**Torpedo-shaped autonomous underwater vehicle for basin and deep-sea research**

**Who needs it, and why**
- A marine robotics institute tests navigation and inspection software in a freshwater basin, then takes the same vehicle to sea.
- It must travel like a survey vehicle, and stop and look like an inspection vehicle.

**Goals**
- Depth 2,000 m; pressure test at 1.25 times that.
- Cruise at 1 m/s for 6 hours.
- Steer at 0.3 m/s as well as at cruise.
- Hold position, move sideways, and make half a turn on the spot within 30 s.
- Change its weight in water while diving, without running a propeller for it.
- Carry a 5 kg user payload under the keel.
- Look down, ahead and along the track; talk to the surface by sound.
- Come up by itself on a leak alarm, a dead battery or a silent computer.

**Constraints**
- Crate, inside: 4.0 x 0.5 x 0.5 m, nothing dismantled.
- Mass in air: under 150 kg.
- Floats level in fresh water; must be trimmable for the sea.
- Crane lift at two points with upright slings; allow 2 g.
- Flanks pass a quay wall without losing parts.
- 48 V system, able to supply 1.5 kW with everything on.
- Overnight charging and data transfer without opening anything.

**Volume and cost**
- One vehicle a year.
- Build cost under €200,000, at most €40,000 of it for parts made to drawing. Tooling is charged to the one vehicle.

**Shop and suppliers**
- Institute workshop with machining, welding, sheet metal, laminating, woodworking and electronics. Outside firms do casting, moulding, printing, forging, coating and cutting.

# The design

**What the sea and the crate ask**

At 2,000 m the sea presses with 200 bar, and the proof test is 250 bar. My first question is how much of the vehicle must resist that.

One pressure hull, 280 mm across and 2.3 m long, is the simple answer. At 250 bar the long-tube buckling formula wants a wall of 0.109 of the radius. That is about 14.5 mm, or 78 kg of 7075 aluminium before anything goes in. Every actuator would also need its own seal through the wall. I choose a flooded fairing over a frame, with small dry housings only where air is needed.

The main housing sets the diameter. A tray with drives and computers above and a 420 x 140 x 78 mm battery below needs a bore of 212 mm. The tube is 240 mm outside at its ends; 15 mm stringers and a 4 mm skin bring the hull to 280 mm.

The tube's waist is 233 mm outside, a 10.5 mm wall. At 250 bar the hoop stress at the bore is 2 x 25 x 116.5² / (116.5² - 106²) = 290 MPa. 6061 yields at about 276 MPa, so tube and caps are 7075-T6. The short-tube formula gives buckling near 360 bar; even round within 0.1 mm it yields at 300 bar, so the tube is turned and bored in one chucking.

**Steering without speed**

In a 0.5 m crate, fins can stand 110 mm off the hull. Two of 110 x 150 mm at 0.3 m/s see 45 Pa, and give about 1.5 N. A swivelling propeller duct needs no speed: I estimate 140 N of thrust, so 15° of swing gives 36 N sideways. A steady 0.3 m/s needs far less thrust, so tight turns there take bursts or the tunnels. The duct wins.

It hangs on a universal joint at the crown, 120 mm above the axis, and two rams low on either side push it. Both together pitch it; opposed, they yaw it. The duct assembly is estimated at 13 kg, centred 190 mm aft of the joint. At 2 g it sags with 13 x 9.81 x 2 x 0.19 = 48 Nm. With a joint on the axis at the same station, these rams would have a pitch lever of 58 mm and carry about 415 N each. From the crown the lever is 178 mm and the load 136 N.

The joint's strut is a 30 x 4 mm tube of 316. In the same lift the weight and the rams' push load its end with 267 N down and 272 N aft. The foot lies 452 mm ahead and 64 mm lower, so it sees 138 Nm, or 73 MPa.

Each ram has a 40 W gearmotor and a 10 x 2 screw. With 0.29 Nm at 35% efficiency the screw gives 2π x 0.29 x 0.35 / 0.002 = 319 N; I rate it at 300 N. At the worse end of travel the pitch lever is still about 150 mm, so 90 Nm is there. Thrust 120 mm below the joint asks 17 Nm, and I estimate 11 Nm more for the water on the swung duct at 1 m/s. Yaw has about 60 Nm. The screw locks itself, so there is no brake.

A dry ram would have to push its 30 mm rod against 14 kN at depth. So rams and motor pod are filled with oil, which one compensator keeps 0.3 bar above the sea; the rod then feels 21 N.

The stern motor drives the propeller directly: 3 Nm at 1,500 rpm is 470 W. Six vanes carry its pod, skewed 12° to swirl the water against the propeller and take up its torque.

**Standing still**

Thrusters on brackets would be the first thing a quay wall removes. Two 80 mm cross tunnels, 2,044 mm apart, stay inside the hull. At an estimated 35 N each they turn it with 72 Nm. Cross-flow drag balances that at about 0.4 rad/s, so half a turn takes about 8 s plus starting.

For depth, two oil-driven pistons of 120 mm and 48 mm stroke change the volume by 0.54 L each. At 200 bar a piston carries 226 kN. The pump moves 0.37 L/min, which is 123 W of hydraulic work from a 200 W motor; a shut valve then holds the piston for almost nothing. Used in opposition, the cells trim the pitch.

**Making one**

Laminated fairings would need moulds for duct, cone and bow, all charged to one vehicle. I print these in PA12, with foam glued inside the duct and bedded in the cone. The six hull shells share one section, so they are ABS sheet, cut flat and bent hot over one form. Steel bands hold them.

Frames are 15 mm 6061 plate, laser-cut and then drilled. Stringers are sawn 25 x 15 x 2 mm tube. Housings and ram bodies are turned and hard anodised. Most small seawater fittings are milled or sawn from 316, and instrument shelves are bent sheet.

The floats are rigid syntactic foam of 0.385 g/cm³, since ordinary foam would crush. Each litre lifts 0.6 kg. They are routed or turned, so their inside corners take a cutter's radius.

Motors, pumps, battery, sensors, connectors and seals are bought. Zinc anodes protect the aluminium.

**Leads, and getting at them**

Wet cables run under the skin, most of the power to port and most signals to starboard. The stern motor's oil hose runs inside the strut, with a bight beside the joint. In the housing the tray hangs on the aft cap and meets the fore cap in one blind-mate connector, with 3 mm of end room because the sea presses the caps together.

I build pod, duct, rams, cells and tray as units. Strut, compensator, cone, rams and aft tunnel go on the tail frame, which joins the stern section. That is spliced to the housing's stringers; the forward floats and the bow slide on from ahead, and shells and bands close it. The duct is then pinned to the joint and both rams. With the first band open, the tail collars lift off for oil filling.

Charging and data use a wet socket: 1.5 kWh at 48 V and 10 A takes a little over 3 hours. Reaching the battery is a real job: rails, lifting bands and mid shells come off, then the stern section.

**Against the brief**

- Depth and proof: to be tested. The cap's flange root is the worst place, at an estimated 330 MPa at 200 bar, so 413 MPa at proof; the blank's certified yield must exceed that.
- 1 m/s for 6 h: to be tested. The budget is 200 W, so 1.2 of 1.5 kWh.
- Steering at 0.3 m/s, sideways motion, holding position and turning: to be tested in the basin.
- Weight change without a propeller: met by layout, 1.09 L in all.
- Payload 5 kg: met for loads that weigh up to 2 kg in water. Both rails have M6 threads for the user's cradle, and four ballast bars come out to offset those 2 kg; a load that is heavier in water needs its own float, which isn't in the model. The buyer has yet to say what his weighs there.
- Looking and talking: laid out, with two cameras down, one ahead, a Doppler log, a sonar and an acoustic modem. The modem's reach from 2,000 m and all depth ratings must be fixed in the orders.
- Coming up: to be tested. A 1.2 kg drop weight, as weighed in water, outdoes the 0.54 kg that the cells can add from mid-stroke. It does not lift a fully flooded housing of some 20 L; with the cells run out it offsets about 1.7 L. The leak probes must act early enough for that, at a leak rate still to be worked out.
- Crate: met, 3,376 mm long, 322 mm wide and 420 mm high over the modem's clamp, with the duct centred.
- Mass: estimated at 120 kg, to be weighed.
- Level trim: to be tested; for the sea the rails carry about 3 kg more, not modelled yet.
- Lift: the two eyes are rated 140 kg each, on upright slings; evenly shared, 120 kg at 2 g puts 120 kg on each. Payload, trapped water and the true share must be added, and bigger eyes fitted if they pass 140; the 2 g case is to be tested.
- Flanks: to be tested. Nothing hangs on brackets, but the duct is about 20 mm proud of the hull on either side, nearly 90 mm when swung 15°, and meets a wall first; the steel band lugs stand 11 mm proud to starboard. The duct needs a fender, or a sum for the knock.
- 48 V and 1.5 kW: to be tested on the pack, which must give about 32 A; its fuse passes 50 A.
- Overnight charging: met, a little over 3 hours at full current. Data use the same socket's Ethernet; its speed must be set against a day's recordings.
- Cost: not costed; the €200,000 and the €40,000 for drawn parts stay open until quotes are in. Printed fairings, one bending form and cut plate serve it.

Three more weak spots remain to be mended. Only the controller keeps the opposed rams within 17° of yaw; a few degrees further, a ram meets the cone, so the joint needs a yaw stop. Roll is held by a low centre of gravity alone, whose righting moment I must work out. The small vents in duct and rams must stay free of paint and dirt: plugged for painting, checked before each dive.

design.py (build123d, millimetres) builds the pieces and their assembly, and ends with product, the parts list, where each made piece names the folder of its shop programs. Its other words: bodies: what moves as one, the first standing still; joins: how the copies of a body hold; joints: a tree, each at 0 in the pose drawn; loops: pins that close a linkage; couples: gears, screws, belts and cables; cables: drawn only; order: each copy with the way it comes from, and how far; show: about six seconds of the product at work; yearly: how many are made in a year; spec: the ratings, loads, sizes and flows of such a product; drives: what moves each axis; tools: tool points with their payload; balances: it walks, flies, swims or balances. Part 1 of 5:

FILE: design.py
"""Finless autonomous underwater vehicle: a vectored stern duct, two cross tunnels and two buoyancy cells in a flooded hull.

Stations run forward from the duct's trailing edge. Angles round the hull: 0 port, 90 deck, 180 starboard, 270 keel.
It dives to 2000 m (200 bar), and floats level in fresh water with both cells at mid-stroke.
"""
import functools
import math
from typing import NamedTuple

from build123d import *


FORE, AFT, PORT, STBD, UP, DOWN = (1, 0, 0), (-1, 0, 0), (0, 1, 0), (0, -1, 0), (0, 0, 1), (0, 0, -1)
STANDING, HANGING = (Align.CENTER, Align.CENTER, Align.MIN), (Align.CENTER, Align.CENTER, Align.MAX)
PITCH = {3: 0.5, 4: 0.7, 5: 0.8, 6: 1, 8: 1.25, 10: 1.5}
CLEAR = {3: 3.4, 4: 4.5, 5: 5.5, 6: 6.6, 8: 9}
SINK = {3: 6.8, 4: 9, 5: 11.2, 6: 13.5}  # ISO 10642 heads
DRILL_POINT, WASHER_T, LEAD_IN = 118, 1.6, 1.1
EDGE_BREAK = 0.3  # on the milled edges of rails and flutes, which a hand meets


class Bore(NamedTuple):
    """A drilled hole; tap and thread are the size and length of its thread."""
    at: tuple
    along: tuple
    d: float
    depth: float
    tap: float = 0
    thread: float = 0
    pitch: float = 0
    sink: float = 0
    ream: bool = False
    flat: bool = False


def plain(spots, along, d, depth, **more):
    return [Bore(at, along, d, depth, **more) for at in spots]


def tapped(spots, along, size, thread, depth=0, pitch=0, sink=0):
    pitch = pitch or PITCH[size]
    return [Bore(at, along, round(size - pitch + 0.03, 1), depth or thread + 3 * pitch, size, thread, pitch, sink) for at in spots]


def polar(r, angle, *z):
    return (r * math.cos(math.radians(angle)), r * math.sin(math.radians(angle)), *z)


def circle_of(count, r, z, first=0):
    return [polar(r, first + k * 360 / count, z) for k in range(count)]


def pair(x, y, z):
    return [(x, y, z), (-x, y, z)]


def four(x, y, z):
    return pair(x, y, z) + pair(x, -y, z)


def steps(start, *lengths):
    """(r, z) along one side of a turned piece, from (diameter, where it ends)."""
    points = []
    for d, end in lengths:
        points += [(d / 2, start), (d / 2, end)]
        start = end
    return points


def turned(outside, inside=None, edge=0.5, sharp=None):
    """The half section of a turned piece, its square edges chamfered except at z = sharp. A third number is the radius of an arc to that point."""
    loop, section = outside + (inside or [(0, outside[0][1]), (0, outside[-1][1])])[::-1], []
    for a, b, c in zip(loop[-1:] + loop, loop, loop[1:] + loop[:1]):
        into, away = Vector(b[:2]) - Vector(a[:2]), Vector(c[:2]) - Vector(b[:2])
        size = min(edge, 0.4 * into.length, 0.4 * away.length)
        if b[0] and b[1] != sharp and len(b) == len(c) == 2 and into.normalized().cross(away.normalized()).Z > 0.99:
            section += [tuple(Vector(b) + way.normalized() * size)[:2] for way in (-into, away)]
        else:
            section.append(b)
    return section


def gland(bore, cord, z, side=-1, squeeze=0.2):
    """A groove for an ISO 3601 O-ring: (floor diameter, from, to)."""
    half = round(0.635 * cord, 1)
    return (round(bore + side * 2 * (1 - squeeze) * cord, 1), z - half, z + half)


def seal_mouth(bore, z, way=1):
    """The 20 degree lead-in of a bore that an O-ring enters, going up (1) or down (-1) from z."""
    return [(bore / 2 + LEAD_IN, z), (bore / 2, z + way * round(LEAD_IN / math.tan(math.radians(20)), 1))][::way]


def moved_in(points, by):
    return [(r and r - by, *rest) for r, *rest in points]


def between(outside, inside, gap=0):
    """The half section of a room, or of what lies in it with a gap."""
    return moved_in(outside, gap) + moved_in(inside, -gap)[::-1]


def radial(count, r, z, first=0):
    """Places round the z axis, each with its way inward."""
    return [([polar(r, first + k * 360 / count, z)], polar(-1, first + k * 360 / count, 0)) for k in range(count)]


INSERTS = {5: (8, 1, 10, 7), 6: (10, 1.5, 14, 8.8)}  # self-tapping bushes: outer thread, its pitch, length, hole in nylon
ANODE, BUTTON_ANODE, HOSE_D, TAIL_BORE, HOSE_TAIL_L = (40, 15), (16, 10), 12, 7, 10  # the oil hoses are 12 x 9

# ---------------------------------------------------------------- hull
HULL_R, SHELL_T, SEAM, MOUTH_GAP = 140, 4, 0.2, 0.6
END_GAP = 1.5  # room under the bands for the shells to grow in the sun
AXIS_Z = 161
BAND_X = (888, 1345, 2330, 3120)
TAIL_X, AFT_X, FORE_X, BOW_X = BAND_X
FRAME_T, FRAME_R, RIM_R, RIM_FLAT, WEB_W = 15, HULL_R - SHELL_T - 0.05, 122, 107, 88
FACE = FRAME_T / 2
TUNNEL_REACH = 86.5
TUNNEL_X = (TAIL_X + FACE + TUNNEL_REACH, BOW_X - FACE - TUNNEL_REACH)
LOG_X, CAMERA_X = 1456, (2256, 2725)
LOG_REACH, CAMERA_REACH = LOG_X - AFT_X - FACE, FORE_X - FACE - CAMERA_X[0]
CAMERA_FRAME_X = CAMERA_X[1] + CAMERA_REACH + FACE
HOUSING_X = (1560, 2180)
FRAME_X = (TAIL_X, AFT_X, HOUSING_X[0] - FACE, HOUSING_X[1] + FACE, FORE_X, CAMERA_FRAME_X, BOW_X)
# The stringers are tubes; with the tail hanging from them at 2 g they bear 130 MPa. Splice bars join those of the stern section to the rest
STRINGER_W, STRINGER_T, STRINGER_WALL, STRINGER_R, STRINGER_ANGLES, HEAD_HOLE = 25, 15, 2, 120.3, (45, 135, 225, 315), 10.5
SPLICE_X, SPLICE, SPLICE_SCREWS = 1490, (100, 20, 10), (-40, -12, 12, 40)
STRINGER_SPANS = {"stern": (TAIL_X - FACE, SPLICE_X - SEAM), "main": (SPLICE_X + SEAM, BOW_X + FACE)}
SPLICE_HOLES = tapped([(x, SPLICE[1] / 2, 0) for x in SPLICE_SCREWS], STBD, 5, SPLICE[1] + 2)
WAY_Y, WAY_Z, WAY_D, FRAME_WAY = 58, 78, 26, 25  # the cable ways
PLUG_WAY, LEAD_SLOT = 21, 6  # a finished lead passes a hole that takes its 19 mm plug, or is laid into an open slot
VENT_D, COLLAR_VENT_ANGLES = 6, (84, 96)  # each flooded bay lets its air out at the crown and drains at the keel
PIN_VENT_D, PIN_VENT_ANGLE, PIN_VENT_X = 3, 129, (1456, 1688, 1743, 1791, 1816, 1841, 2031, 2057, 2083, 2222)
BAND_W, BAND_T, BAND_GAP, BAND_R = 25, 0.8, 8, HULL_R + 0.02
BAND_EDGE = 0.3
LUG_W, LUG_L, LUG_TOP, LUG_SEAT, LUG_SCREW_R, LUG_FLOOR = 22, 58, 151, 14, 146.4, 140.8
LUG_SLOTS = {"head": 8.8, "nut": 8.3}  # the nut's slot holds it by its 8 mm flats
LUG_SPOTFACES = {name: plain([(k * (LUG_SCREW_R - LUG_FLOOR - 0.05 - slot / 2) - LUG_SCREW_R, LUG_SEAT + 8, 0) for k in (0, 1, -1)], STBD, slot - 0.1, 8, flat=True)
                 for name, slot in LUG_SLOTS.items()}
LUG_HOLES = plain([(-LUG_SCREW_R, BAND_GAP / 2, 0)], PORT, CLEAR[5], LUG_SEAT - BAND_GAP / 2 + 1)
RAIL_X, RAIL_L, RAIL_W, RAIL_T, RAIL_ANGLES = 1267, 1130, 40, 12, (213, 327)
RAIL_FIXINGS = plain([(x - RAIL_X, 0, RAIL_T) for x in (AFT_X, FORE_X)], DOWN, CLEAR[6], RAIL_T + 1, sink=SINK[6])
RAIL_HOLES = RAIL_FIXINGS + tapped([(x, 0, RAIL_T) for x in (62, 104, 123, 142, 161, 1045, 1098, 1118)], DOWN, 6, RAIL_T + 2, sink=6 + 2 * EDGE_BREAK)
RAIL_HOLLOW, RAIL_GROOVE = 28, (3, 1)
RAIL_POCKETS = [(h.at[0], 60, 1) for h in RAIL_FIXINGS] + [(603, 850, 8)]  # middle, length, depth; the edges of the first two sit on the bands
RAIL_R = math.sqrt((BAND_R + BAND_T) ** 2 - (RAIL_HOLLOW / 2 + EDGE_BREAK) ** 2)
EYE_FLAT, EYE_PAD, EYE_SWELL = 135.5, (20, 6), 34  # each lifting eye stands on a steel pad, which passes band and shells to a flat of the frame
PAD_HOLE = EYE_PAD[0] + 1
BAND_HOLES = [(90, PAD_HOLE)] + [(a, 11) for a in RAIL_ANGLES]
BALLAST, BALLAST_PITCH = (300, 20, 12), 100  # four bars, 2 kg in water, that come out for a payload
BALLAST_SPOTS = [(sum(HOUSING_X) / 2 + x, 270 + a) for x in (-152, 152) for a in (-5, 5)]
BALLAST_R = math.sqrt((HULL_R - SHELL_T) ** 2 - (BALLAST[1] / 2) ** 2)
BALLAST_HOLES = tapped(pair(BALLAST_PITCH, 0, 0), DOWN, 5, BALLAST[2] + 2)
FLOAT_R, FLOAT_BORE, FLOAT_FLAT, FLOAT_CORNER, FLOAT_GROOVE_R, FLOAT_PLAY = 135, 76, 44.15, 10.5, 121, 0.15
CELL_FLOAT_T, SEGMENT_FLOAT_T, BAY_FLOAT_T, CAMERA_FLOAT_T, HATCH_FLOAT_T, STAVE_T = 146, 128, 156, 162, 95, 173
HATCH_X, HATCH_W, HATCH_NECK, HATCH_STEPS, CHANNEL_W = (1440, 2202), 150, 90, (43, 72), 60
CAMERA_SLOT, SHELF_NOTCH, CHARGE_NOTCH, CHARGE_NOTCH_Z = (92, 44), (78, 22), 66, -29
# Grooves up both ends of the camera float let the air out of its well, the bow cell's mouth and the windows of the frame ahead
AIR_GROOVE, AIR_GROOVE_PITCH = (VENT_D, 4), 50
AFT_AIR_GROOVES, FORE_AIR_GROOVES = [(0, CAMERA_SLOT[1])], [(k * AIR_GROOVE_PITCH, SHELF_NOTCH[0]) for k in (-1, 0, 1)]
DROP_X, DROP_OVAL = FORE_X + FACE + CELL_FLOAT_T, (44, 45)
DROP_WEIGHT, RELEASE_MAGNET, RELEASE_CUP, RELEASE_FLOOR = (80, 33), (40, 20), 94, (77, 81)
KEEL_LAMP, KEEL_LAMP_X, KEEL_LAMP_FLOOR, LAMP_WING = (40, 30), 72, (104, 108), (192, 48)  # one lamp toward each keel camera
PUCK_SEATS = plain([(0, 0, RELEASE_FLOOR[0])] + pair(KEEL_LAMP_X, 0, KEEL_LAMP_FLOOR[0]), UP, CLEAR[4], 5, sink=SINK[4])
DROP_SECTION = turned(steps(0, DROP_WEIGHT) + [(0, HULL_R - RELEASE_FLOOR[1] - RELEASE_MAGNET[1], HULL_R)], [(0, 0)])  # its crown is flush with the keel
KEY_X, KEY_ANGLE, KEY_L, KEY_W, KEY_FLOOR, KEY_RIM, REED_R = 1212, 113, 42, 19, 132, 4, 124
REED, LEAK_PROBE, LEAK_Z = (26, 12, KEY_FLOOR - REED_R), (24, 6, 4), -101.5
MODEM_X, MODEM_L, MODEM_D, MODEM_Z, MODEM_OUTLETS = 1457, 180, 110, 197, (22, -26)
SADDLE_X, SADDLE_T, SADDLE_D, SADDLE_SPLAY, SADDLE_EAR = 1556, 15, 124, 12, 68
SADDLE_HOLES = (plain([(SADDLE_EAR, MODEM_Z + 10, 0)], STBD, CLEAR[5], 21)
                + [h for a in (90 - SADDLE_SPLAY, 90 + SADDLE_SPLAY) for h in tapped([polar(HULL_R, a, 0)], polar(1, a, 0), 5, 9.5, 11)])
FLASHER_X, DECK_SLOT_X, DECK_SLOT_ANGLE = 1862, (1396, 1803), 83
CHARGE_X, CHARGE_ANGLE, CHARGE_D, CHARGE_FLOOR = 2665, 346, 44, 113
MOUTH_OVAL, LOG_OVAL, WELL_OVAL, LAMP_OVAL = (55, 59), (86, 82), (54, 58), (22, 23)  # half length, half width
# Each shell: from, to, the angle of its crown, ovals (station, angle, half sizes), slots (station, angle, length, width)
EYE_NOTCHES = [(x, 90, PAD_HOLE, PAD_HOLE) for x in (AFT_X, FORE_X)]
RAIL_NOTCHES = [(x, a, 9, 9) for x in (AFT_X, FORE_X) for a in RAIL_ANGLES]
MOUTHS = [[(x, a, MOUTH_OVAL) for a in (0, 180)] for x in TUNNEL_X]
DECK_VENTS = [(x, 90, VENT_D, VENT_D) for x in (TAIL_X + 24, AFT_X - 40, FORE_X + 40, CAMERA_X[1], BOW_X - 24)]
DECK_WAYS = [(DECK_SLOT_X[0], 90, 30, PLUG_WAY), (DECK_SLOT_X[1], DECK_SLOT_ANGLE, 44, PLUG_WAY)]
FLASHER_KEYHOLE = [(FLASHER_X, 90, 10.5, 10.5), (FLASHER_X - 8, 90, 16, LEAD_SLOT), (FLASHER_X - 16, 90, PLUG_WAY, PLUG_WAY)]  # under the flasher's foot
SHELLS = {
    "aft deck": (TAIL_X, AFT_X, 90, MOUTHS[0], EYE_NOTCHES[:1] + DECK_VENTS[:2] + [(KEY_X, KEY_ANGLE, KEY_L + 1, KEY_W + 1)]),
    "aft keel": (TAIL_X, AFT_X, 270, MOUTHS[0], RAIL_NOTCHES[:2]),
    "mid deck": (AFT_X, FORE_X, 90, [], EYE_NOTCHES + FLASHER_KEYHOLE + DECK_WAYS + [(x, PIN_VENT_ANGLE, PIN_VENT_D, PIN_VENT_D) for x in PIN_VENT_X]
                 + [(SADDLE_X, 90 + a, 8, CLEAR[5]) for a in (-SADDLE_SPLAY, SADDLE_SPLAY)]),
    "mid keel": (AFT_X, FORE_X, 270, [(LOG_X, 270, LOG_OVAL), (CAMERA_X[0], 270, WELL_OVAL)],
                 RAIL_NOTCHES + [(x + h.at[0], a, 7, CLEAR[5]) for x, a in BALLAST_SPOTS for h in BALLAST_HOLES]),
    "fore deck": (FORE_X, BOW_X, 90, MOUTHS[1], EYE_NOTCHES[1:] + DECK_VENTS[2:]),
    "fore keel": (FORE_X, BOW_X, 270, MOUTHS[1] + [(DROP_X, 270, DROP_OVAL), (CAMERA_X[1], 270, WELL_OVAL), (CHARGE_X, CHARGE_ANGLE, (CHARGE_D / 2, CHARGE_D / 2 + 1))]
                  + [(DROP_X + x, 270, LAMP_OVAL) for x in (-KEEL_LAMP_X, KEEL_LAMP_X)], RAIL_NOTCHES[2:]),
}
CHARGE_FOOT = CHARGE_X - FORE_X - FACE - 2 * CELL_FLOAT_T

# ---------------------------------------------------------------- duct: (r, station)
SKIN = 3
RING_X, DUCT_L, THROAT_R = (270, 312), 395, 100
NOZZLE_OUTSIDE = [(118, 4), (144, 75), (160, 180), (158, RING_X[0])]
NOZZLE_EXIT, THROAT_X = (110, 4), 100
INLET_OUTSIDE = [(154, RING_X[1]), (147, 350), (135, 388)]
INLET_LIP, INLET_INSIDE = (126, DUCT_L), [(117, 388), (107, 350), (102, RING_X[1])]
RING_RIM = [(THROAT_R, RING_X[0]), NOZZLE_OUTSIDE[-1], (*INLET_OUTSIDE[0], 600), INLET_INSIDE[-1]]
SCOOP_D, SCOOP_FLOOR, NOTCH_FLOOR = 56, 318, 330
INLET_TRIM = (400, 80, 32)  # station, half length and half width of the oval that leaves each scoop a blunt rim
POCKET_ANGLES = (30, 150, 270)
VANES, VANE_CHORD, VANE_T, VANE_SKEW, POCKET_ARC = 6, 38, 8, 12, 84
# The rooms for the cores, outside and inside. None has an undercut, so that routed blocks slide in
CORE_GAP, CORE_SIDE_GAP, NOZZLE_CORES, NOZZLE_BOSS = 0.2, 0.2, 6, (58, 22)  # for the glue, in mm and in degrees
NOZZLE_CORE_END = RING_X[0] - NOZZLE_BOSS[1] - CORE_GAP
# The gaps round the ring cores flood: ways through the nozzle's bosses, along both skins, join them to a vent at the crown and a drain at the keel
NOZZLE_WAY, NOZZLE_VENT_X = (5, 8), RING_X[0] - NOZZLE_BOSS[1] / 2
NOZZLE_VENTS = [h for place in radial(2, NOZZLE_OUTSIDE[-1][0] + SKIN, NOZZLE_VENT_X, 90) for h in plain(*place, VENT_D, 3 * SKIN, flat=True)]
NOZZLE_ROOM = [(123, 26), (154.5, 150, 400), (154.5, RING_X[0])], [(110, 26), (THROAT_R + SKIN, THROAT_X), (THROAT_R + SKIN, RING_X[0])]
POCKET_D = (299, 213)
RING_ROOM = [steps(NOZZLE_CORE_END + 2 * CORE_GAP, (d, RING_X[1])) for d in POCKET_D]
INLET_ROOM = steps(RING_X[1], (POCKET_D[0], 322)) + [(133, 381, 250)], steps(RING_X[1], (POCKET_D[1], 322)) + [(111, 350), (119, 381)]
CORE_SCREW_ANGLE, CORE_SCREWS = -23, [(156.8, 282), (155.1, 300)]  # from the middle of each pocket; they anchor its core
RING_CORE_HOLES = plain([polar(POCKET_D[0] / 2, CORE_SCREW_ANGLE, z) for _, z in CORE_SCREWS], polar(-1, CORE_SCREW_ANGLE, 0), 3.2, 8, flat=True)
SLEEVE_D, SLEEVE_WALL = 10, 1.5  # sleeves take the preload of the duct's screws off the nylon
# Three pilots in three radial slots centre nozzle and inlet on the ring, however each print shrinks
PILOT_D, PILOT_L, PILOT_R, PILOT_SLOT = 12, 3, 112, (14.4, 12.4)

# ---------------------------------------------------------------- motor pod and propeller
POD_X, POD_R, POD_SPIGOT, HUB_X = (170, 280), 59, 104, 235
# The nose seats on the pod's end alone. An O-ring presses the vane hub to its shoulder, and the wave washer the end shield to the nose.
HUB_PLAY, HUB_CORD, HUB_GLAND, SHIELD_PLAY = 0.6, 3, (112, 2.3), 0.1
STATOR_D, STATOR_X, STACK_L, ROTOR_BORE, ROTOR_X, ROTOR_L = 85, 218, 26, 52, 215, 32
POD_BEARING, POD_BEARING_X = (15, 35, 11), (186, 254)  # 6202
BEARING_SEAT, WAVE_T = POD_BEARING[0] + 0.012, 1.5  # m5; the wave washer as fitted
LIP_SEAL, POD_MOUTH, SHIELD_X, ENCODER_X = (15, 30, 7), 87, (258, 263), 274  # seal to DIN 3760
POD_SECTION = turned([(39, POD_X[0]), (POD_R, HUB_X - 5, 100), (POD_R, HUB_X)] + steps(HUB_X, (POD_SPIGOT, POD_X[1])),
                     steps(POD_X[0], (LIP_SEAL[1], POD_X[0] + LIP_SEAL[2]), (27, POD_BEARING_X[0] - WAVE_T), (POD_BEARING[1], 198), (70, 208), (82.5, STATOR_X),
                           (STATOR_D, SHIELD_X[0] - SHIELD_PLAY), (POD_MOUTH, POD_X[1])), 0.8, SHIELD_X[0] - SHIELD_PLAY)
NOSE_SCREW_R, NOSE_SEAT, RETAINER_SCREW_R, RETAINER_T = 47.8, 288, 26, 4
POD_NOSE_HOLES = tapped(circle_of(6, NOSE_SCREW_R, POD_X[1], 30), DOWN, 4, 10)
POD_TAIL_HOLES = tapped(circle_of(4, RETAINER_SCREW_R, POD_X[0]), UP, 4, 10)
POD_DOWEL = plain([polar(55.5, 0, HUB_X)], DOWN, 3, 5, ream=True)
NOSE_CORNER, NOSE_CROWN, NOSE_BLEND, NOSE_X = 30, 88, 60, 286
NOSE_KNEE = (POD_R - NOSE_CORNER + polar(NOSE_CORNER, NOSE_BLEND)[0], NOSE_X + polar(NOSE_CORNER, NOSE_BLEND)[1])
NOSE_TIP = NOSE_KNEE[1] + NOSE_CROWN - polar(NOSE_CROWN, NOSE_BLEND)[1]
NOSE_SECTION = turned(steps(SHIELD_X[1], (POD_MOUTH - 0.06, POD_X[1]), (2 * POD_R, NOSE_X)) + [(*NOSE_KNEE, NOSE_CORNER), (0, NOSE_TIP, NOSE_CROWN)],
                      steps(SHIELD_X[1], (72, 303)) + [(0, 303)])
NOSE_GROOVES = [gland(POD_MOUTH, 2.62, 272)]
OUTLET_ANGLE, OUTLET_SLOPE, OUTLET_SEAT, POD_GLAND = 60, 45, NOSE_CORNER - 3, (22, 18, 16, 9)  # gland: across, long, thread, stem
OUTLET_ROOT = Vector(polar(POD_R - NOSE_CORNER, OUTLET_ANGLE, NOSE_X))
OUTLET_WAY = Vector(polar(math.cos(math.radians(OUTLET_SLOPE)), OUTLET_ANGLE, math.sin(math.radians(OUTLET_SLOPE))))
NOSE_ANODE, NOSE_BLEED = tapped([(0, 0, 322.5)], DOWN, 4, 8), tapped([polar(22, 120, 318)], DOWN, 5, 9, 16)
NOSE_HOLES = (plain(circle_of(6, NOSE_SCREW_R, NOSE_SEAT + 26, 30), DOWN, 8, 26, flat=True) + plain(circle_of(6, NOSE_SCREW_R, NOSE_SEAT, 30), DOWN, CLEAR[4], 9)
              + [Bore((*h.at[:2], NOSE_TIP), DOWN, d, NOSE_TIP - h.at[2], flat=True) for h, d in zip(NOSE_ANODE + NOSE_BLEED, (17, 11))] + NOSE_ANODE + NOSE_BLEED)
NOSE_OUTLET = (plain([tuple(OUTLET_ROOT + OUTLET_WAY * NOSE_CORNER)], tuple(-OUTLET_WAY), POD_GLAND[0] + 2, NOSE_CORNER - OUTLET_SEAT, flat=True)
               + tapped([tuple(OUTLET_ROOT + OUTLET_WAY * OUTLET_SEAT)], tuple(-OUTLET_WAY), POD_GLAND[2], 12, 26, 1.5))
SHIELD_DOWEL = plain([(39.7, 0, SHIELD_X[1])], UP, 3, 5, ream=True)
SHIELD_SECTION = turned(steps(252, (52, SHIELD_X[0]), (POD_MOUTH - 0.04, SHIELD_X[1]), (52, ENCODER_X)),
                        steps(252, (POD_BEARING[1], POD_BEARING_X[1] + POD_BEARING[2]), (29, ENCODER_X)), 0.3)
ENCODER_D, ENCODER_SOCKET_R, BOARD_T, LEAD_R = 52, 9, 1.6, 32
ENCODER_HOLES = tapped(circle_of(2, 21.5, ENCODER_X), DOWN, 3, 7.5)
PHASE_HOLES = plain(circle_of(3, LEAD_R, SHIELD_X[1], OUTLET_ANGLE), DOWN, 6, 6)
SHIELD_HOLES = ENCODER_HOLES + PHASE_HOLES + plain([SHIELD_DOWEL[0].at], DOWN, 3.1, 6)
RETAINER_SECTION = turned(steps(0, (76, RETAINER_T)), steps(0, (20, RETAINER_T)))
RETAINER_HOLES = plain(circle_of(4, RETAINER_SCREW_R, 0), UP, CLEAR[4], RETAINER_T + 1, sink=SINK[4])
SHAFT_X, SHAFT_END_D, DRIVE_PIN_X = (130, 270), 12, 157
SHAFT_SEATS = ((165, POD_BEARING_X[0] + POD_BEARING[2]), (POD_BEARING_X[1], POD_BEARING_X[1] + POD_BEARING[2]))
SHAFT_STEPS = ((SHAFT_END_D, SHAFT_SEATS[0][0]), (BEARING_SEAT, SHAFT_SEATS[0][1]), (20, ROTOR_X - 3), (56, ROTOR_X),
               (ROTOR_BORE - 0.05, ROTOR_X + ROTOR_L), (20, SHAFT_SEATS[1][0]), (BEARING_SEAT, SHAFT_SEATS[1][1]), (SHAFT_END_D, SHAFT_X[1]))
SHAFT_SECTION = turned(steps(SHAFT_X[0], *SHAFT_STEPS))
SHAFT_ENDS = tapped([(0, 0, SHAFT_X[0])], UP, 6, 14) + plain([(0, 0, SHAFT_X[1])], DOWN, 6.1, 2, flat=True)
SHAFT_PIN_HOLE = plain([(SHAFT_END_D / 2, 0, DRIVE_PIN_X)], AFT, 4, SHAFT_END_D + 2, ream=True)
PROP_X, PROP_HUB_X, PROP_SEAT, PROP_PITCH, TIP_GAP = 142, (100, 164), 118, 120, 1
PROP_BLADE = [(18, 36, 8), (45, 58, 6), (72, 76, 4.5), (THROAT_R, 84, 3)]  # radius, chord, thickness

# ---------------------------------------------------------------- knuckle, strut and tail cone
KNUCKLE_X, KNUCKLE_Z, STRUT_SLOPE, STRUT_D, STRUT_WALL = 420, 120, 8, 30, 4
CROSS, EAR_R, EAR_IN, FORK_ROOT, FORK_W, FORK_FACE, FORK_HEEL, CUTTER_R = 22, 10, 12.1, 17, 44, 30, 28, 4.5
PIVOT_SHOULDER, PIVOT_THREAD, PIVOT_PLAY = 8, 7, 0.2
EAR_OUT = CROSS / 2 + PIVOT_SHOULDER - PIVOT_PLAY
BUSH = (8, 10, 15, 1, 7.5)  # bore, outside, flange, flange thickness, length: ISO 3547
FORK_NECK, FORK_SPIGOT = 27, 12
STRUT_FORK_ROOT = 18  # the duct fork's ears swing clear of it until the rams meet their stops
FORK_BACK = KNUCKLE_X - NOTCH_FLOOR
DUCT_FORK_EYES = plain([(0, 0, EAR_OUT)], DOWN, BUSH[1], 2 * EAR_OUT + 1, ream=True)
DUCT_FORK_HOLES = plain([(-FORK_FACE, y, 4) for y in (-16, 16)], AFT, CLEAR[6], FORK_BACK - FORK_FACE + 1)
STRUT_FORK_EYES = plain([(0, EAR_OUT, 0)], STBD, BUSH[1], 2 * EAR_OUT + 1, ream=True)
CROSS_HOLES = tapped([(0, 0, CROSS / 2)], DOWN, 6, CROSS + 2) + tapped([(0, CROSS / 2, 0)], STBD, 6, CROSS + 2)
FOOT_W, FOOT_T, FOOT_PITCH, FOOT_HOLE = 64, 8, 23, 19
STRUT_RUN = TAIL_X - FACE - FOOT_T - KNUCKLE_X
STRUT_END, FOOT_Z = STRUT_RUN / math.cos(math.radians(STRUT_SLOPE)), KNUCKLE_Z - STRUT_RUN * math.tan(math.radians(STRUT_SLOPE))
TOW_X, TOW_ANGLE, TOW_EYE_R = 92, 150, 28  # for a hand-held line, 500 N at most; the vehicle is towed and hoisted by its lifting eyes
TOW_HOLE = plain([(TOW_X, *polar(STRUT_D / 2, TOW_ANGLE))], (0, *polar(-1, TOW_ANGLE)), 8.4, STRUT_D + 1)
SHACKLE_WIRE, SHACKLE_BOW, SHACKLE_JAW, SHACKLE_REACH = 8, 21, 9.1, 36
STRUT_SLOT_X, STRUT_SLOT = 147, (50, HOSE_D + 2)  # the motor hose enters here, and leaves through foot and frame
FOOT_HOLES = tapped(four(FOOT_PITCH, FOOT_PITCH, FOOT_T), DOWN, 6, FOOT_T + 2)
CONE_OUTSIDE = [(2, 373), (37, 432), (81, 558), (115, 690), (137, 838)]
CONE_JOINT, CONE_LAP = 462, 12  # the point is glued on and painted over
CONE_END = CONE_OUTSIDE[-1][1]
CONE_BLOCK_X, CONE_LINER_END, LINER = (480, 678, 804), 807, 2
CONE_BLOCKS = {name: between([(small, start), (large, end - 10, bulge), (large, end)], steps(start, (0, end)))
               for name, start, end, small, large, bulge in (("aft", *CONE_BLOCK_X[:2], 52.5, 105.5, 2400), ("fore", *CONE_BLOCK_X[1:], 108, 128, 1100))}
STRUT_WAY = (2 * EAR_OUT + 3, STRUT_D + 3)  # the cone slides on over the strut's fork
STRUT_NOTCH, SCOOP_NOTCH, BOSS_NOTCH = (44.5, 48, FLOAT_CORNER), (49.5, 86, 42), (115, 22, FLOAT_CORNER)  # radius of the floor, width, corner
POINT_ROOM = [(0, 382), (33, 432), (39, 450), (39, CONE_JOINT + CONE_LAP), (0, CONE_JOINT + CONE_LAP)]
CONE_VENTS, SCOOP_END_R, SCOOP_FLARE = (509, 577), 26.5, 3.5
CONE_TRIM, STRUT_MOUTH = (649, 90, 38), 233  # the skin ends blunt over scoops and strut: the oval, and the channel's open length
COLLAR_GAP = 0.7  # the cone seats on its posts alone, whatever their sawn length
FAIRING_ANGLES = range(30, 360, 60)
FAIRING_SCREWS, BOSS_D = [polar(124, a) for a in FAIRING_ANGLES], 16
BOW_L, BOW_STRAIGHT, BOW_WALL, BOSS_L = 262, 30, 3.5, 16
POST_D, POST_WALL, POST_L, COMPENSATOR_POST_L, CONE_POST_L = 12, 2.5, 80, 60, TAIL_X - FACE - CONE_END
COMPENSATOR, COMPENSATOR_Z, COMPENSATOR_POSTS = (70, 140), -10, pair(11, 15, 0)
JUNCTION, JUNCTION_X = (80, 16), TAIL_X - FACE - COMPENSATOR_POST_L  # the compensator's head
HOSE_LANDINGS, FILL_AT, FILL_REACH = ((25, 2), (-28, -18), (0, -37)), (-26, 15, 32), 70  # starboard ram, port ram, pod; the fill coupling

# ---------------------------------------------------------------- rams: z runs forward from the ball at the duct
RAM_ANGLES, BALL_X, BALL_R, RAM_SLOPE, RAM_D, ROD_D, RAM_NOSE = (210, 330), 345, 123.5, 5, 50, 30, 170
FLUTE, FLUTE_Z, FLUTE_DEPTH = (90, 6), 260, 1.5
ROD_FLUTE, ROD_FLUTE_Z, ROD_FLUTE_DEPTH = (32, 5), 96, 1
STROKE_IN, STROKE_OUT, OVERRUN, LEAD, SWING = 56, 51, 2, 2, 17  # 15 degrees in any direction, 17 about one axis
CLEVIS_H, CLEVIS_W, CLEVIS_GAP, CLEVIS_BASE, CLEVIS_PITCH = 24, 38, 20.1, 8, 14.5
RAM_L = (TAIL_X - FACE - CLEVIS_H - BALL_X) / math.cos(math.radians(RAM_SLOPE))
ANCHOR_R = BALL_R - RAM_L * math.sin(math.radians(RAM_SLOPE))
BALL_D, BALL_W, EYE_D, EYE_W, EYE_SHANK, EYE_SEAT = 19, 20, 28, 8, 36, 22  # M8 ball ends
ROD_END, KEY_Z, GUIDE_Z, CARRIER_Z, COLLAR_Z, CAN_END = 271, 244, 183, (333, 383), (355, 361), 477
RAM_THREAD, RAM_PITCH, RAM_BORE, RAM_LAND, RAM_BEARING, RAM_WEB = 42, 1.5, 40.4, 44, (6, 19, 6), 3  # 626
TUBE_THREAD, CARRIER_THREAD = (344, 330), (CARRIER_Z[0], 342)
CAN_MOUTH, CAN_SCREW_Z, CAN_FLOOR, CAN_PORT_R = 44.8, 366.5, 13, 16  # the can slides on without turning; its wider mouth takes the screw holes past the O-ring
RAM_BEARING_Z = (CARRIER_Z[0], CARRIER_Z[0] + RAM_BEARING[2] + RAM_WEB)
LOCK_NUT_Z = RAM_BEARING_Z[1] + RAM_BEARING[2]
ROD_SECTION = turned([(8, EYE_SEAT), (ROD_D / 2, EYE_SEAT + 7, 7), (ROD_D / 2, ROD_END)])
ROD_ENDS = tapped([(0, 0, EYE_SEAT)], UP, 8, 17) + plain([(0, 0, ROD_END)], DOWN, 14, 132) + tapped([(0, 0, ROD_END)], DOWN, 20, 17.5, pitch=1.5)
ROD_KEY_ANGLE = 45  # between two flutes
ROD_KEY_SIDE, ROD_VENT_SIDE = radial(2, ROD_D / 2, KEY_Z, ROD_KEY_ANGLE)
ROD_KEY_HOLE, ROD_VENT = tapped(*ROD_KEY_SIDE, 4, 10), plain(*ROD_VENT_SIDE, 4, 10)
TUBE_SECTION = turned(steps(RAM_NOSE, (RAM_D, COLLAR_Z[0])),
                      steps(RAM_NOSE, (ROD_D + 0.4, GUIDE_Z), (RAM_BORE, TUBE_THREAD[1]), (RAM_THREAD, TUBE_THREAD[0]), (RAM_LAND, COLLAR_Z[0])), 0.8, GUIDE_Z)
WIPER_Z, ROD_SEAL_Z = RAM_NOSE + 3, RAM_NOSE + 10  # the outer ring wipes the rod, the inner one holds the oil
TUBE_GROOVES = [gland(ROD_D, 2, z, 1) for z in (WIPER_Z, ROD_SEAL_Z)]
SEAL_VENT = plain([(-RAM_D / 2, 0, (WIPER_Z + ROD_SEAL_Z) / 2)], FORE, 2, 11)  # faces the cone, and lets the sea in between the rings so that neither bears the depth
GUIDE_SECTION = turned(*[steps(GUIDE_Z + 0.4, (d, CARRIER_Z[0])) for d in (RAM_BORE - 0.15, ROD_D + 0.2)])
GUIDE_SLOT, GUIDE_DOWEL_R, MOTOR_SCREW_R = (STROKE_IN + STROKE_OUT + 2 * OVERRUN + 7.2, 7.2), 17.6, 14
GUIDE_SLOT_Z, OIL_SLOT_Z, OIL_SLOT = KEY_Z + (STROKE_IN - STROKE_OUT) / 2, 259, (140, 4)
OIL_WAY_R, OIL_NOTCH_R, OIL_NOTCH, OIL_NOTCH_DEPTH = 14.5, 16, (22, 7), 3
GUIDE_DOWEL = plain([(0, GUIDE_DOWEL_R, CARRIER_Z[0])], DOWN, 2.1, 6)
CARRIER_SECTION = turned(steps(CARRIER_Z[0], (RAM_THREAD, 345), (RAM_LAND - 0.06, COLLAR_Z[0]), (RAM_D, COLLAR_Z[1]), (CAN_MOUTH - 0.1, 370)) + steps(371.5, (RAM_LAND - 0.06, CARRIER_Z[1])),
                         steps(CARRIER_Z[0], (RAM_BEARING[1], RAM_BEARING_Z[1] - RAM_WEB), (15, RAM_BEARING_Z[1]), (RAM_BEARING[1], LOCK_NUT_Z)) + steps(LOCK_NUT_Z + 1, (19.6, CARRIER_Z[1] - 4), (22, CARRIER_Z[1])))
CARRIER_SEALS = [gland(RAM_LAND, 2, z) for z in (349.5, 377)]
CARRIER_RELIEF = [(39.8, CARRIER_THREAD[1], 345)]
CARRIER_RIM_HOLES = [h for place in radial(4, CAN_MOUTH / 2, CAN_SCREW_Z, 45) for h in tapped(*place, 3, 7)]
CARRIER_SEAT = 30
CARRIER_SCREWS = plain(pair(MOTOR_SCREW_R, 0, CARRIER_Z[1]), DOWN, CLEAR[3], 21)
CARRIER_HOLES = (plain(pair(MOTOR_SCREW_R, 0, CARRIER_Z[0]), UP, 6, CARRIER_SEAT, flat=True) + CARRIER_SCREWS
                 + plain([(0, GUIDE_DOWEL_R, CARRIER_Z[0])], UP, 2, 5, ream=True) + plain([(0, -OIL_WAY_R, CARRIER_Z[0])], UP, 5, 48))
RAM_CAN_SECTION = turned(steps(COLLAR_Z[1], (RAM_D, CAN_END), (15, RAM_L - EYE_SEAT)),
                         steps(COLLAR_Z[1], (CAN_MOUTH, 370.5)) + steps(372, (RAM_LAND, CARRIER_Z[1] + 3), (RAM_BORE, CAN_END - CAN_FLOOR), (0, RAM_L - EYE_SEAT)))
CAN_SCREW_HOLES = [h for place in radial(4, RAM_D / 2, CAN_SCREW_Z, 45) for h in plain(*place, CLEAR[3], 4, sink=SINK[3])]
RAM_CAN_END = tapped([(0, 0, RAM_L - EYE_SEAT)], DOWN, 8, 16)
RAM_OUTLET = tapped([(-CAN_PORT_R, 0, CAN_END)], DOWN, 12, 11, CAN_FLOOR + 1, 1.5)
RAM_BLEED, RAM_ANODE = tapped([(CAN_PORT_R, 0, CAN_END)], DOWN, 5, 9, CAN_FLOOR + 1), tapped([(0, CAN_PORT_R, CAN_END)], DOWN, 4, 7.5)
COUPLING_Z, SQUARE, SQUARE_HOLE, SQUARE_END, GEARMOTOR = (357, 379), 3.45, 3.5, 365, (36, 76)  # the square's corners pass the core of an M6 nut
COUPLING_SECTION = turned(steps(COUPLING_Z[0], (16, COUPLING_Z[1])))
COUPLING_BORES = plain([(0, 0, COUPLING_Z[1])], DOWN, 6, 14, ream=True) + plain([(0, 0, COUPLING_Z[0])], UP, 3.7, 9)
COUPLING_SCREW = tapped([(8, 0, 373)], AFT, 4, 7, 8.5)
BRACKET_W, BRACKET_T, BRACKET_TOP, BRACKET_TOE = 36, 10, 19.5, 9
BRACKET_BACK = BALL_X - SCOOP_FLOOR
BRACKET_HOLES = plain([(BRACKET_T - BRACKET_BACK, y, 13) for y in (-11, 11)], AFT, CLEAR[6], BRACKET_T + 1)
BRACKET_PIN = tapped([(0, 0, -BALL_W / 2)], DOWN, 8, BRACKET_T + 3)
CLEVIS_PIN = plain([(0, CLEVIS_W / 2, 0)], STBD, 8.1, 10) + tapped([(0, -CLEVIS_W / 2, 0)], PORT, 8, 12)
CLEVIS_HOLES = tapped([(CLEVIS_H, y, 0) for y in (-CLEVIS_PITCH, CLEVIS_PITCH)], AFT, 6, 12)

# ---------------------------------------------------------------- tunnels: z is the tunnel's axis, -x points to its frame
TUNNEL_D = 80
TUNNEL_OD, TUNNEL_HALF, MOUTH_LAP, MOUTH_FLARE = 88, 112, 6, 13
SPIDER_Z, THRUSTER_D, THRUSTER_L, THRUSTER_SCREW_R, THRUSTER_LEAD = (-40, -28), 36, 40, 9.5, -23
TUNNEL_FEET, TUNNEL_FOOT_T, TUNNEL_HUB_L, TUNNEL_PITCH = (42, 58), 8, 20, 60
LEAD_BOSS, LEAD_TURN = (28, 45), 60.5  # across, and its face from the axis; where the lead turns
TUNNEL_RIB = AFT_X - TAIL_X - FRAME_T - 2 * CELL_FLOAT_T - SEGMENT_FLOAT_T - FLOAT_PLAY  # the floats stop against it
TUNNEL_BLADE = [(15, 18, 3.5), (28, 25, 3), (TUNNEL_D / 2, 30, 2.5)]

# ---------------------------------------------------------------- buoyancy cells: z runs from the frame to the sea
CELL_D, CELL_BORE, CELL_BASE, CELL_HEAD_Z, CELL_SPIGOT, CELL_L, CELL_FLANGE = 150, 130, 21, (163, 174), 11, 284, 8
PISTON_D, CYLINDER_D, PISTON_L, PISTON_STROKE, CELL_SCREW_R, CELL_FEET, CELL_PORT_R = 120, 128, 44, 24, 70, (34, 23), 56
HEAD_FACES = (CELL_HEAD_Z[0] - CELL_SPIGOT, CELL_HEAD_Z[1] + CELL_SPIGOT)
PISTON_Z = HEAD_FACES[1] + 1 + PISTON_STROKE
PORT_THREAD, PORT_PITCH, PORT_STEM, PLUG_L = 12.7, 1.27, 13, 66  # 1/2-20 UNF
PUMP_ANGLE, VALVE_ANGLE, TANK_R, VALVE_R = 70, 150, 22, 50
PUMP_AT, TANK_AT, VALVE_AT = polar(43, PUMP_ANGLE, HEAD_FACES[0]), polar(-TANK_R, PUMP_ANGLE, HEAD_FACES[0]), polar(VALVE_R, VALVE_ANGLE, HEAD_FACES[0])
PUMP, TANK, VALVE, RELIEF, NIPPLE, NIPPLE_L, PISTON_CROWN = (40, 112), (82, 126), (22, 55), (20, 24), 12, 9, 8
CARTRIDGE_NECK, CARTRIDGE_NOSE, GALLERY_Z = (8, 21), (10, 29), sum(CELL_HEAD_Z) / 2  # diameter, depth of its end
WAIST_RAMP, CAN_WAIST = 10, (143, 32, 145)  # diameter, from, to
CELL_CAN_SECTION = turned(steps(0, (CELL_D, CELL_HEAD_Z[0])), steps(0, (0, CELL_BASE)) + [(CELL_BORE / 2, CELL_BASE)] + seal_mouth(CELL_BORE, CELL_HEAD_Z[0], -1), 1)
CELL_FOOT_HOLES = tapped(four(*CELL_FEET, 0), UP, 6, 12)
CELL_ANODE = tapped([(0, 0, 0)], UP, 6, 12)
CELL_PORTS = tapped(pair(CELL_PORT_R, 0, 0), UP, PORT_THREAD, 16, CELL_BASE + 1, PORT_PITCH)
CELL_RIM_HOLES = tapped(circle_of(4, CELL_SCREW_R, CELL_HEAD_Z[0], 45), DOWN, 5, 13)
CELL_HEAD_SECTION = turned(steps(HEAD_FACES[0], (CELL_BORE - 0.08, CELL_HEAD_Z[0]), (CELL_D, CELL_HEAD_Z[1]), (PISTON_D - 0.08, HEAD_FACES[1])), edge=1)
CELL_HEAD_GROOVES = [gland(CELL_BORE, 3.5, HEAD_FACES[0] + 5.5), gland(PISTON_D, 3.53, HEAD_FACES[1] - 5.5)]
# Pump and valve are cartridges: their noses open into the cylinder, their necks into two cross galleries that lead to the reservoir's port.
CELL_HEAD_HOLES = (plain([PUMP_AT, VALVE_AT], UP, CARTRIDGE_NOSE[0], HEAD_FACES[1] - HEAD_FACES[0] + 1, ream=True)
                   + tapped([PUMP_AT, TANK_AT, VALVE_AT], UP, NIPPLE, 12, CARTRIDGE_NECK[1], 1.5) + plain(circle_of(4, CELL_SCREW_R, CELL_HEAD_Z[0], 45), UP, CLEAR[5], 12))
GALLERIES = [h for a, past in ((PUMP_ANGLE, TANK_R - 2), (VALVE_ANGLE, -VALVE_R)) for h in tapped([polar(CELL_D / 2, a, GALLERY_Z)], polar(-1, a, 0), 8, 11, CELL_D / 2 + past, 1)]
# The flow regulator meters the inward stroke. It is pressed into the valve's gallery, and the oil drives it against the step behind it.
REGULATOR, REGULATOR_SEAT = (6, 24), 18
INWARD = polar(-1, VALVE_ANGLE, 0)
REGULATOR_HOLES = (plain([polar(VALVE_R, VALVE_ANGLE, GALLERY_Z)], INWARD, REGULATOR[0], VALVE_R - REGULATOR_SEAT, ream=True, flat=True)
                   + plain([polar(REGULATOR_SEAT, VALVE_ANGLE, GALLERY_Z)], INWARD, 4.5, REGULATOR_SEAT - 1))
CYLINDER_SECTION = turned(steps(CELL_HEAD_Z[1], (CELL_D, CELL_HEAD_Z[1] + CELL_FLANGE), (CYLINDER_D, CELL_L)),
                          seal_mouth(PISTON_D, CELL_HEAD_Z[1]) + steps(CELL_HEAD_Z[1], (PISTON_D, CELL_L - 5), (108, CELL_L))[1:], 1)
CYLINDER_HOLES = plain(circle_of(4, CELL_SCREW_R, CELL_HEAD_Z[1], 45), UP, CLEAR[5], CELL_FLANGE + 1)
CYLINDER_FLOAT_SECTION = turned(*[steps(CELL_HEAD_Z[1] + CELL_FLANGE + 5, (d, 2 * CELL_FLOAT_T - FLOAT_PLAY)) for d in (CELL_D, CYLINDER_D + 2 * FLOAT_PLAY)])

PISTON_SECTION = turned(steps(0, (PISTON_D - 0.4, PISTON_L)), steps(0, (0, PISTON_CROWN), (108, PISTON_L)), 1)
PISTON_PORT = tapped([(0, 0, 0)], UP, NIPPLE, PISTON_CROWN + 3, pitch=1.5)
# One ring seals the piston, at its crown. The sea reaches all of the skirt behind it, so that skirt and cylinder have the same pressure on both sides.
GUIDE_RING, GUIDE_RING_Z = (4, 1.55), 35  # groove to ISO 10766
PISTON_GROOVES = [gland(PISTON_D, 3.53, 7, squeeze=0.14), (PISTON_D - 2 * GUIDE_RING[1], GUIDE_RING_Z, GUIDE_RING_Z + GUIDE_RING[0])]
PISTON_VENTS = [h for place in radial(2, PISTON_D / 2, 16, 90) for h in plain(*place, 3, 8)]

# ---------------------------------------------------------------- main housing
HOUSING_D, HOUSING_BORE, SEAL_BORE, CAP_SCREW_R, RING_FRAME_BORE = 240, 212, 213, 115, 210
# At 200 bar the root of the flange bears 330 MPa and the middle of the cap 250. The spigot's play closes as the tube shrinks onto it.
CAP_FLANGE, CAP_T, CAP_L, CAP_ROOT, CAP_SPIGOT, CAP_DISH = 22, 32, 44, 4, SEAL_BORE - 0.4, (94, 100)
HOUSING_L = HOUSING_X[1] - HOUSING_X[0] - 2 * CAP_FLANGE
HOUSING_MOUTH = [(SEAL_BORE / 2 + CAP_ROOT, 0)] + seal_mouth(SEAL_BORE, CAP_ROOT - LEAD_IN) + [(SEAL_BORE / 2, 24), (HOUSING_BORE / 2, 26)]
HOUSING_SECTION = turned(steps(0, (HOUSING_D, HOUSING_L)), HOUSING_MOUTH + [(r, HOUSING_L - z) for r, z in HOUSING_MOUTH[::-1]], 1)
HOUSING_WAIST = (233, 18, HOUSING_L - 18)  # bored and turned round within 0.1, it yields at 300 bar; the proof pressure is 250
HOUSING_HOLES = tapped(circle_of(6, CAP_SCREW_R, 0), UP, 5, 12) + tapped(circle_of(6, CAP_SCREW_R, HOUSING_L), DOWN, 5, 12)
CAP_SECTION = turned(steps(0, (HOUSING_D, CAP_FLANGE)) + [(CAP_SPIGOT / 2 + CAP_ROOT, CAP_FLANGE), (CAP_SPIGOT / 2, CAP_FLANGE + CAP_ROOT, -CAP_ROOT), (CAP_SPIGOT / 2, CAP_L)],
                     steps(0, (0, CAP_T)) + list(zip(CAP_DISH, (CAP_T, CAP_L))), 1)
CAP_GROOVES = [gland(SEAL_BORE, 3.53, CAP_FLANGE + z) for z in (9.5, 16.5)]  # they stretch their rings, ISO 3601-266, by 2.3%
PORT_R, PORT_ANGLES, POWER_PORT = 82, (45, 27, 9, -18, -45, 135, 153, 171, 189, 207, 225, 243), 3
PORT_NAMES = (("aft cell", "aft tunnel", "rams", "stern", "depth", "modem data", "key", "log", "flasher", "stern encoder", "ram encoders", "vacuum"),
              ("camera 1", "camera 2", "sonar", "charge", "camera 3", "modem supply", "bow cell", "probe", "lamps", "bow tunnel", "release", "relief"))
POWER_THREAD, POWER_PITCH, POWER_PLUG = 15.875, 1.411, (35, 80)  # 5/8-18 UNF
CAP_PORTS = [h for k, a in enumerate(PORT_ANGLES) for size, pitch in [(POWER_THREAD, POWER_PITCH) if k == POWER_PORT else (PORT_THREAD, PORT_PITCH)]
             for h in tapped([polar(PORT_R, a, 0)], UP, size, 16, CAP_T + 1, pitch)]
CAP_ANODE = tapped([(0, 76, 0)], UP, 6, 12)
JACK_THREAD = 10  # set screws in these threads bond cap to tube; long screws jack the cap out
CAP_JACKS = tapped(circle_of(2, CAP_SCREW_R, CAP_FLANGE - JACK_THREAD, 90), UP, 5, JACK_THREAD + 2)
CAP_JACK_WAYS = plain(circle_of(2, CAP_SCREW_R, 0, 90), UP, CLEAR[5], CAP_FLANGE - JACK_THREAD)
CAP_SCREWS = plain(circle_of(6, CAP_SCREW_R, 0), UP, CLEAR[5], CAP_FLANGE + 1)
TRAY_X, TRAY_L, TRAY_W, TRAY_T, TRAY_Z, TRAY_LIP = HOUSING_X[0] + CAP_T, 516, 190, 3, 0, 24
TAB_W, TAB_L, TAB_DROP, TAB_SCREW, TRAY_FOOT_T = 80, 34, 45, (25, -28), 6
HANGER_W, HANGER_L, HANGER_DROP, HANGER_T, HANGER_BEND = (90, 176), 78, 62, 6, 9  # the tray's bracket: with the tray held out by its cap, 34 Nm, it bears 70 MPa
HANGER_HOLES = plain([(u, v, TRAY_Z) for u in (42, 70) for v in (81, -81)], DOWN, CLEAR[5], TRAY_T + HANGER_T + 1)
HANGER_SEATS = plain([(0, y, z) for y, z, _ in pair(*TAB_SCREW, 0)], FORE, CLEAR[5], HANGER_T + 1)
DOCK, DOCK_FLANGE, DOCK_NOSE = (38, 64), (62, 3), 10  # every lead between tray and fore cap passes this blind-mate connector
DOCK_GAP = 3  # end room between its halves, for the sea presses the caps toward each other
DOCK_T = (HOUSING_X[1] - CAP_T - TRAY_X - TRAY_L - TRAY_FOOT_T - DOCK_GAP) / 2
HOT_UNIT, HOT_Z, HOT_PITCH = (84, 52, 22), 44, 35
CAP_TRAY_HOLES = tapped(pair(*TAB_SCREW, CAP_T), DOWN, 5, 12)
CAP_UNIT_HOLES = tapped(pair(HOT_PITCH, HOT_Z, CAP_T), DOWN, 4, 10)
BATTERY, BATTERY_U, BATTERY_FEET = (420, 140, 78), 290, [(u, v, 0) for u in (45, -170) for v in (55, -55)]
DRIVE, COMPUTER, SMALL_UNIT, GYRO = (60, 20, 40), (100, 76, 34), (60, 36, 36), (89, 74)
DRIVE_U, DRIVE_V = 78, (62.5, 37.5, 12.5, -12.5, -37.5, -62.5)
GYRO_U, SIDE_V, COMPUTER_U, COMPUTER_V, UNIT_PITCH = 288, 68, 396, 43, 22
UNIT_SPOTS = [(DRIVE_U, v) for v in DRIVE_V] + [(GYRO_U, v) for v in (0, SIDE_V, -SIDE_V)] + [(COMPUTER_U, v) for v in (COMPUTER_V, -COMPUTER_V)]
BOARD, BOARD_U, BOARD_LIFT = (100, 160), 182, 9
BOARD_FEET = four(45, 75, 0) + [(-4, y, 0) for y in (-36, 36)]
OUTLET_V = (54, 36, 18, 0, -18, -36, -54)
SOCKETS = {"battery": (36, 58), "contactor": (12, 58), "converter": (38, 22), "coil": (40, 2), "key": (40, -16), "aft leak": (40, -34), "fore leak": (40, -44), "bus": (40, -56),
           "enable": (40, 12), "dive": (14, -71), "release": (28, -71),
           **{f"drive {k + 1}": (-40, v) for k, v in enumerate(OUTLET_V)}}
BRANCH_BOARD, BRANCH_U, BRANCH_FEET = (56, 160), 478, [(u, side * v, 0) for u, v in ((-22, 74), (23, 30)) for side in (1, -1)]
BRANCHES = {"navigation": (12, 21, 3), "vision": (12, 15, 2), "camera 1": (12, 4, 0.5), "camera 2": (12, 4, 0.5), "camera 3": (12, 4, 0.5), "probe": (12, 1, 0.5),  # volts, watts, fuse in A
            "bow lamps": (24, 30, 2), "keel lamps": (24, 30, 2), "modem": (24, 20, 1.5), "sonar": (24, 4, 0.5), "log": (24, 4, 0.5), "flasher": (24, 2, 0.5)}
BRANCH_SOCKETS = {"12 V": (-17, 58), "24 V": (-17, -58), "lamp switches": (-20, 12), **{name: (12, 66 - 12 * k) for k, name in enumerate(BRANCHES)}}
UNIT_HOLES = plain([(u + du, v, TRAY_Z - TRAY_T) for u, v in UNIT_SPOTS for du in (-UNIT_PITCH, UNIT_PITCH)], UP, CLEAR[3], TRAY_T + 1, sink=SINK[3])
STANDOFF_HOLES = plain([(middle + u, v, TRAY_Z) for middle, feet in ((BOARD_U, BOARD_FEET), (BRANCH_U, BRANCH_FEET)) for u, v, _ in feet], DOWN, 4.2, TRAY_T + 1)
BATTERY_HOLES = plain([(BATTERY_U + u, v, TRAY_Z) for u, v, _ in BATTERY_FEET], DOWN, CLEAR[6], TRAY_T + 1)
TAB_HOLES = plain([(TRAY_L, y, z) for y, z, _ in pair(*TAB_SCREW, 0)], AFT, CLEAR[5], TRAY_T + 1)

# ---------------------------------------------------------------- instruments and frames
SHELF_Z, SHELF_T, SHELF_BEND, SHELF_W, SHELF_TOP, SHELF_SCREW, INSTRUMENT_FEET = 30, 6, 9, 72, 74, (17, 64), 17
LOG_D, BEAM_D, BEAM_R, BEAM_TILT, BEAM_Z = 110, 68, 52, 25, -137
CAMERA, LAMP, SOUNDER, PROBE = (86, 158), (32, 124), (44, 122), (26, 126)
CARRIER_D, CARRIER_T, BOW_SENSOR_R, BOW_POSTS = 200, 10, 70, four(80, 42, 0)
TRIM_D, TRIM_T, KEEL_SPOT = 50, 15, -94  # trimmed for fresh water; at sea the rails carry 3 kg more
STRINGER_SEATS = [h for a in STRINGER_ANGLES for h in tapped([polar(STRINGER_R, a, 0)], polar(-1, a, 0), 6, 12, 16)]
KEEL_HOLE = tapped([(0, KEEL_SPOT, FACE)], DOWN, 6, FRAME_T + 2)
TUNNEL_SEATS = tapped(four(*TUNNEL_FEET, FACE), DOWN, 6, FRAME_T + 2)
FAIRING_HOLES = plain([(*p, FACE) for p in FAIRING_SCREWS], DOWN, CLEAR[5], FRAME_T + 1)
STRUT_SEATS = plain([(x, FOOT_Z + y, z) for x, y, z in four(FOOT_PITCH, FOOT_PITCH, FACE)], DOWN, CLEAR[6], FRAME_T + 1)
CLEVIS_SEATS = plain([tuple(Vector(ANCHOR_R, t, FACE).rotate(Axis.Z, a)) for a in RAM_ANGLES for t in (-CLEVIS_PITCH, CLEVIS_PITCH)], DOWN, CLEAR[6], FRAME_T + 1)
COMPENSATOR_SEATS = plain([(x, y, FACE) for x, y, _ in COMPENSATOR_POSTS], DOWN, CLEAR[6], FRAME_T + 1)
CARRIER_SEATS = tapped([(x, y, -FACE) for x, y, _ in BOW_POSTS], UP, 6, FRAME_T + 2)
CELL_SEATS = plain(four(*CELL_FEET, FACE), DOWN, CLEAR[6], FRAME_T + 1)
SHELF_SEATS = tapped(pair(*SHELF_SCREW, FACE), DOWN, 6, FRAME_T + 2)
END_FRAME_HOLES = STRINGER_SEATS + KEEL_HOLE + TUNNEL_SEATS + FAIRING_HOLES
TAIL_FRAME_HOLES = END_FRAME_HOLES + STRUT_SEATS + CLEVIS_SEATS + COMPENSATOR_SEATS
BOW_FRAME_HOLES = END_FRAME_HOLES + CARRIER_SEATS
WEB_FRAME_HOLES = (STRINGER_SEATS + KEEL_HOLE + CELL_SEATS + SHELF_SEATS + tapped([(0, EYE_FLAT, 0)], STBD, 8, 22)
                   + [h for a in RAIL_ANGLES for h in tapped([polar(FRAME_R, a, 0)], polar(-1, a, 0), 6, 16, 30)])
RING_FRAME_HOLES = STRINGER_SEATS + plain(circle_of(6, CAP_SCREW_R, FACE), DOWN, CLEAR[5], FRAME_T + 1)
TRIM_HOLE = plain([(0, 0, TRIM_T)], DOWN, CLEAR[6], TRIM_T + 1, sink=SINK[6])
EYE_PAD_HOLE = plain([(0, 0, EYE_PAD[1])], DOWN, 8.4, EYE_PAD[1] + 1)
DUCT_SCREWS = ([(h.at[1], KNUCKLE_Z + h.at[2]) for h in DUCT_FORK_HOLES]
               + [tuple(Vector(BALL_R + h.at[2], h.at[1]).rotate(Axis.Z, a))[:2] for a in RAM_ANGLES for h in BRACKET_HOLES])
SENSOR_CARRIER_HOLES = plain(BOW_POSTS, UP, CLEAR[6], CARRIER_T + 1) + plain(four(INSTRUMENT_FEET, INSTRUMENT_FEET, 0), UP, CLEAR[5], CARRIER_T + 1)
TRAY_FOOT_HOLES = plain(pair(*TAB_SCREW, 0), UP, CLEAR[5], TRAY_FOOT_T + 1)

# ---------------------------------------------------------------- tapped holes of bought units
GEARMOTOR_HOLES = tapped(pair(MOTOR_SCREW_R, 0, 0), UP, 3, 7)
THRUSTER_BASE_HOLES = tapped(pair(THRUSTER_SCREW_R, 0, 0), UP, 3, 6)
THRUSTER_BELL_HOLES = tapped(pair(THRUSTER_SCREW_R, 0, THRUSTER_L), DOWN, 3, 6)
UNIT_FEET = tapped(pair(UNIT_PITCH, 0, 0), UP, 3, 7)
BATTERY_THREADS = tapped(BATTERY_FEET, DOWN, 6, 12)
COMPENSATOR_THREADS = tapped([(x, y - COMPENSATOR_Z, 0) for x, y, _ in COMPENSATOR_POSTS], DOWN, 6, 18)
JUNCTION_PORTS = tapped([(x, y - COMPENSATOR_Z, 0) for x, y in HOSE_LANDINGS], DOWN, 12, 11, 12, 1.5)
INSTRUMENT_THREADS = tapped(four(INSTRUMENT_FEET, INSTRUMENT_FEET, 0), UP, 5, 12)
PUCK_THREAD = tapped([(0, 0, 0)], UP, 4, 10)


# ================================================================ places
FLIP = Rot(0, 180, 0)


def station(x):
    """On the hull's axis, z forward and y up."""
    return Plane((x, 0, AXIS_Z), x_dir=PORT, z_dir=FORE).location
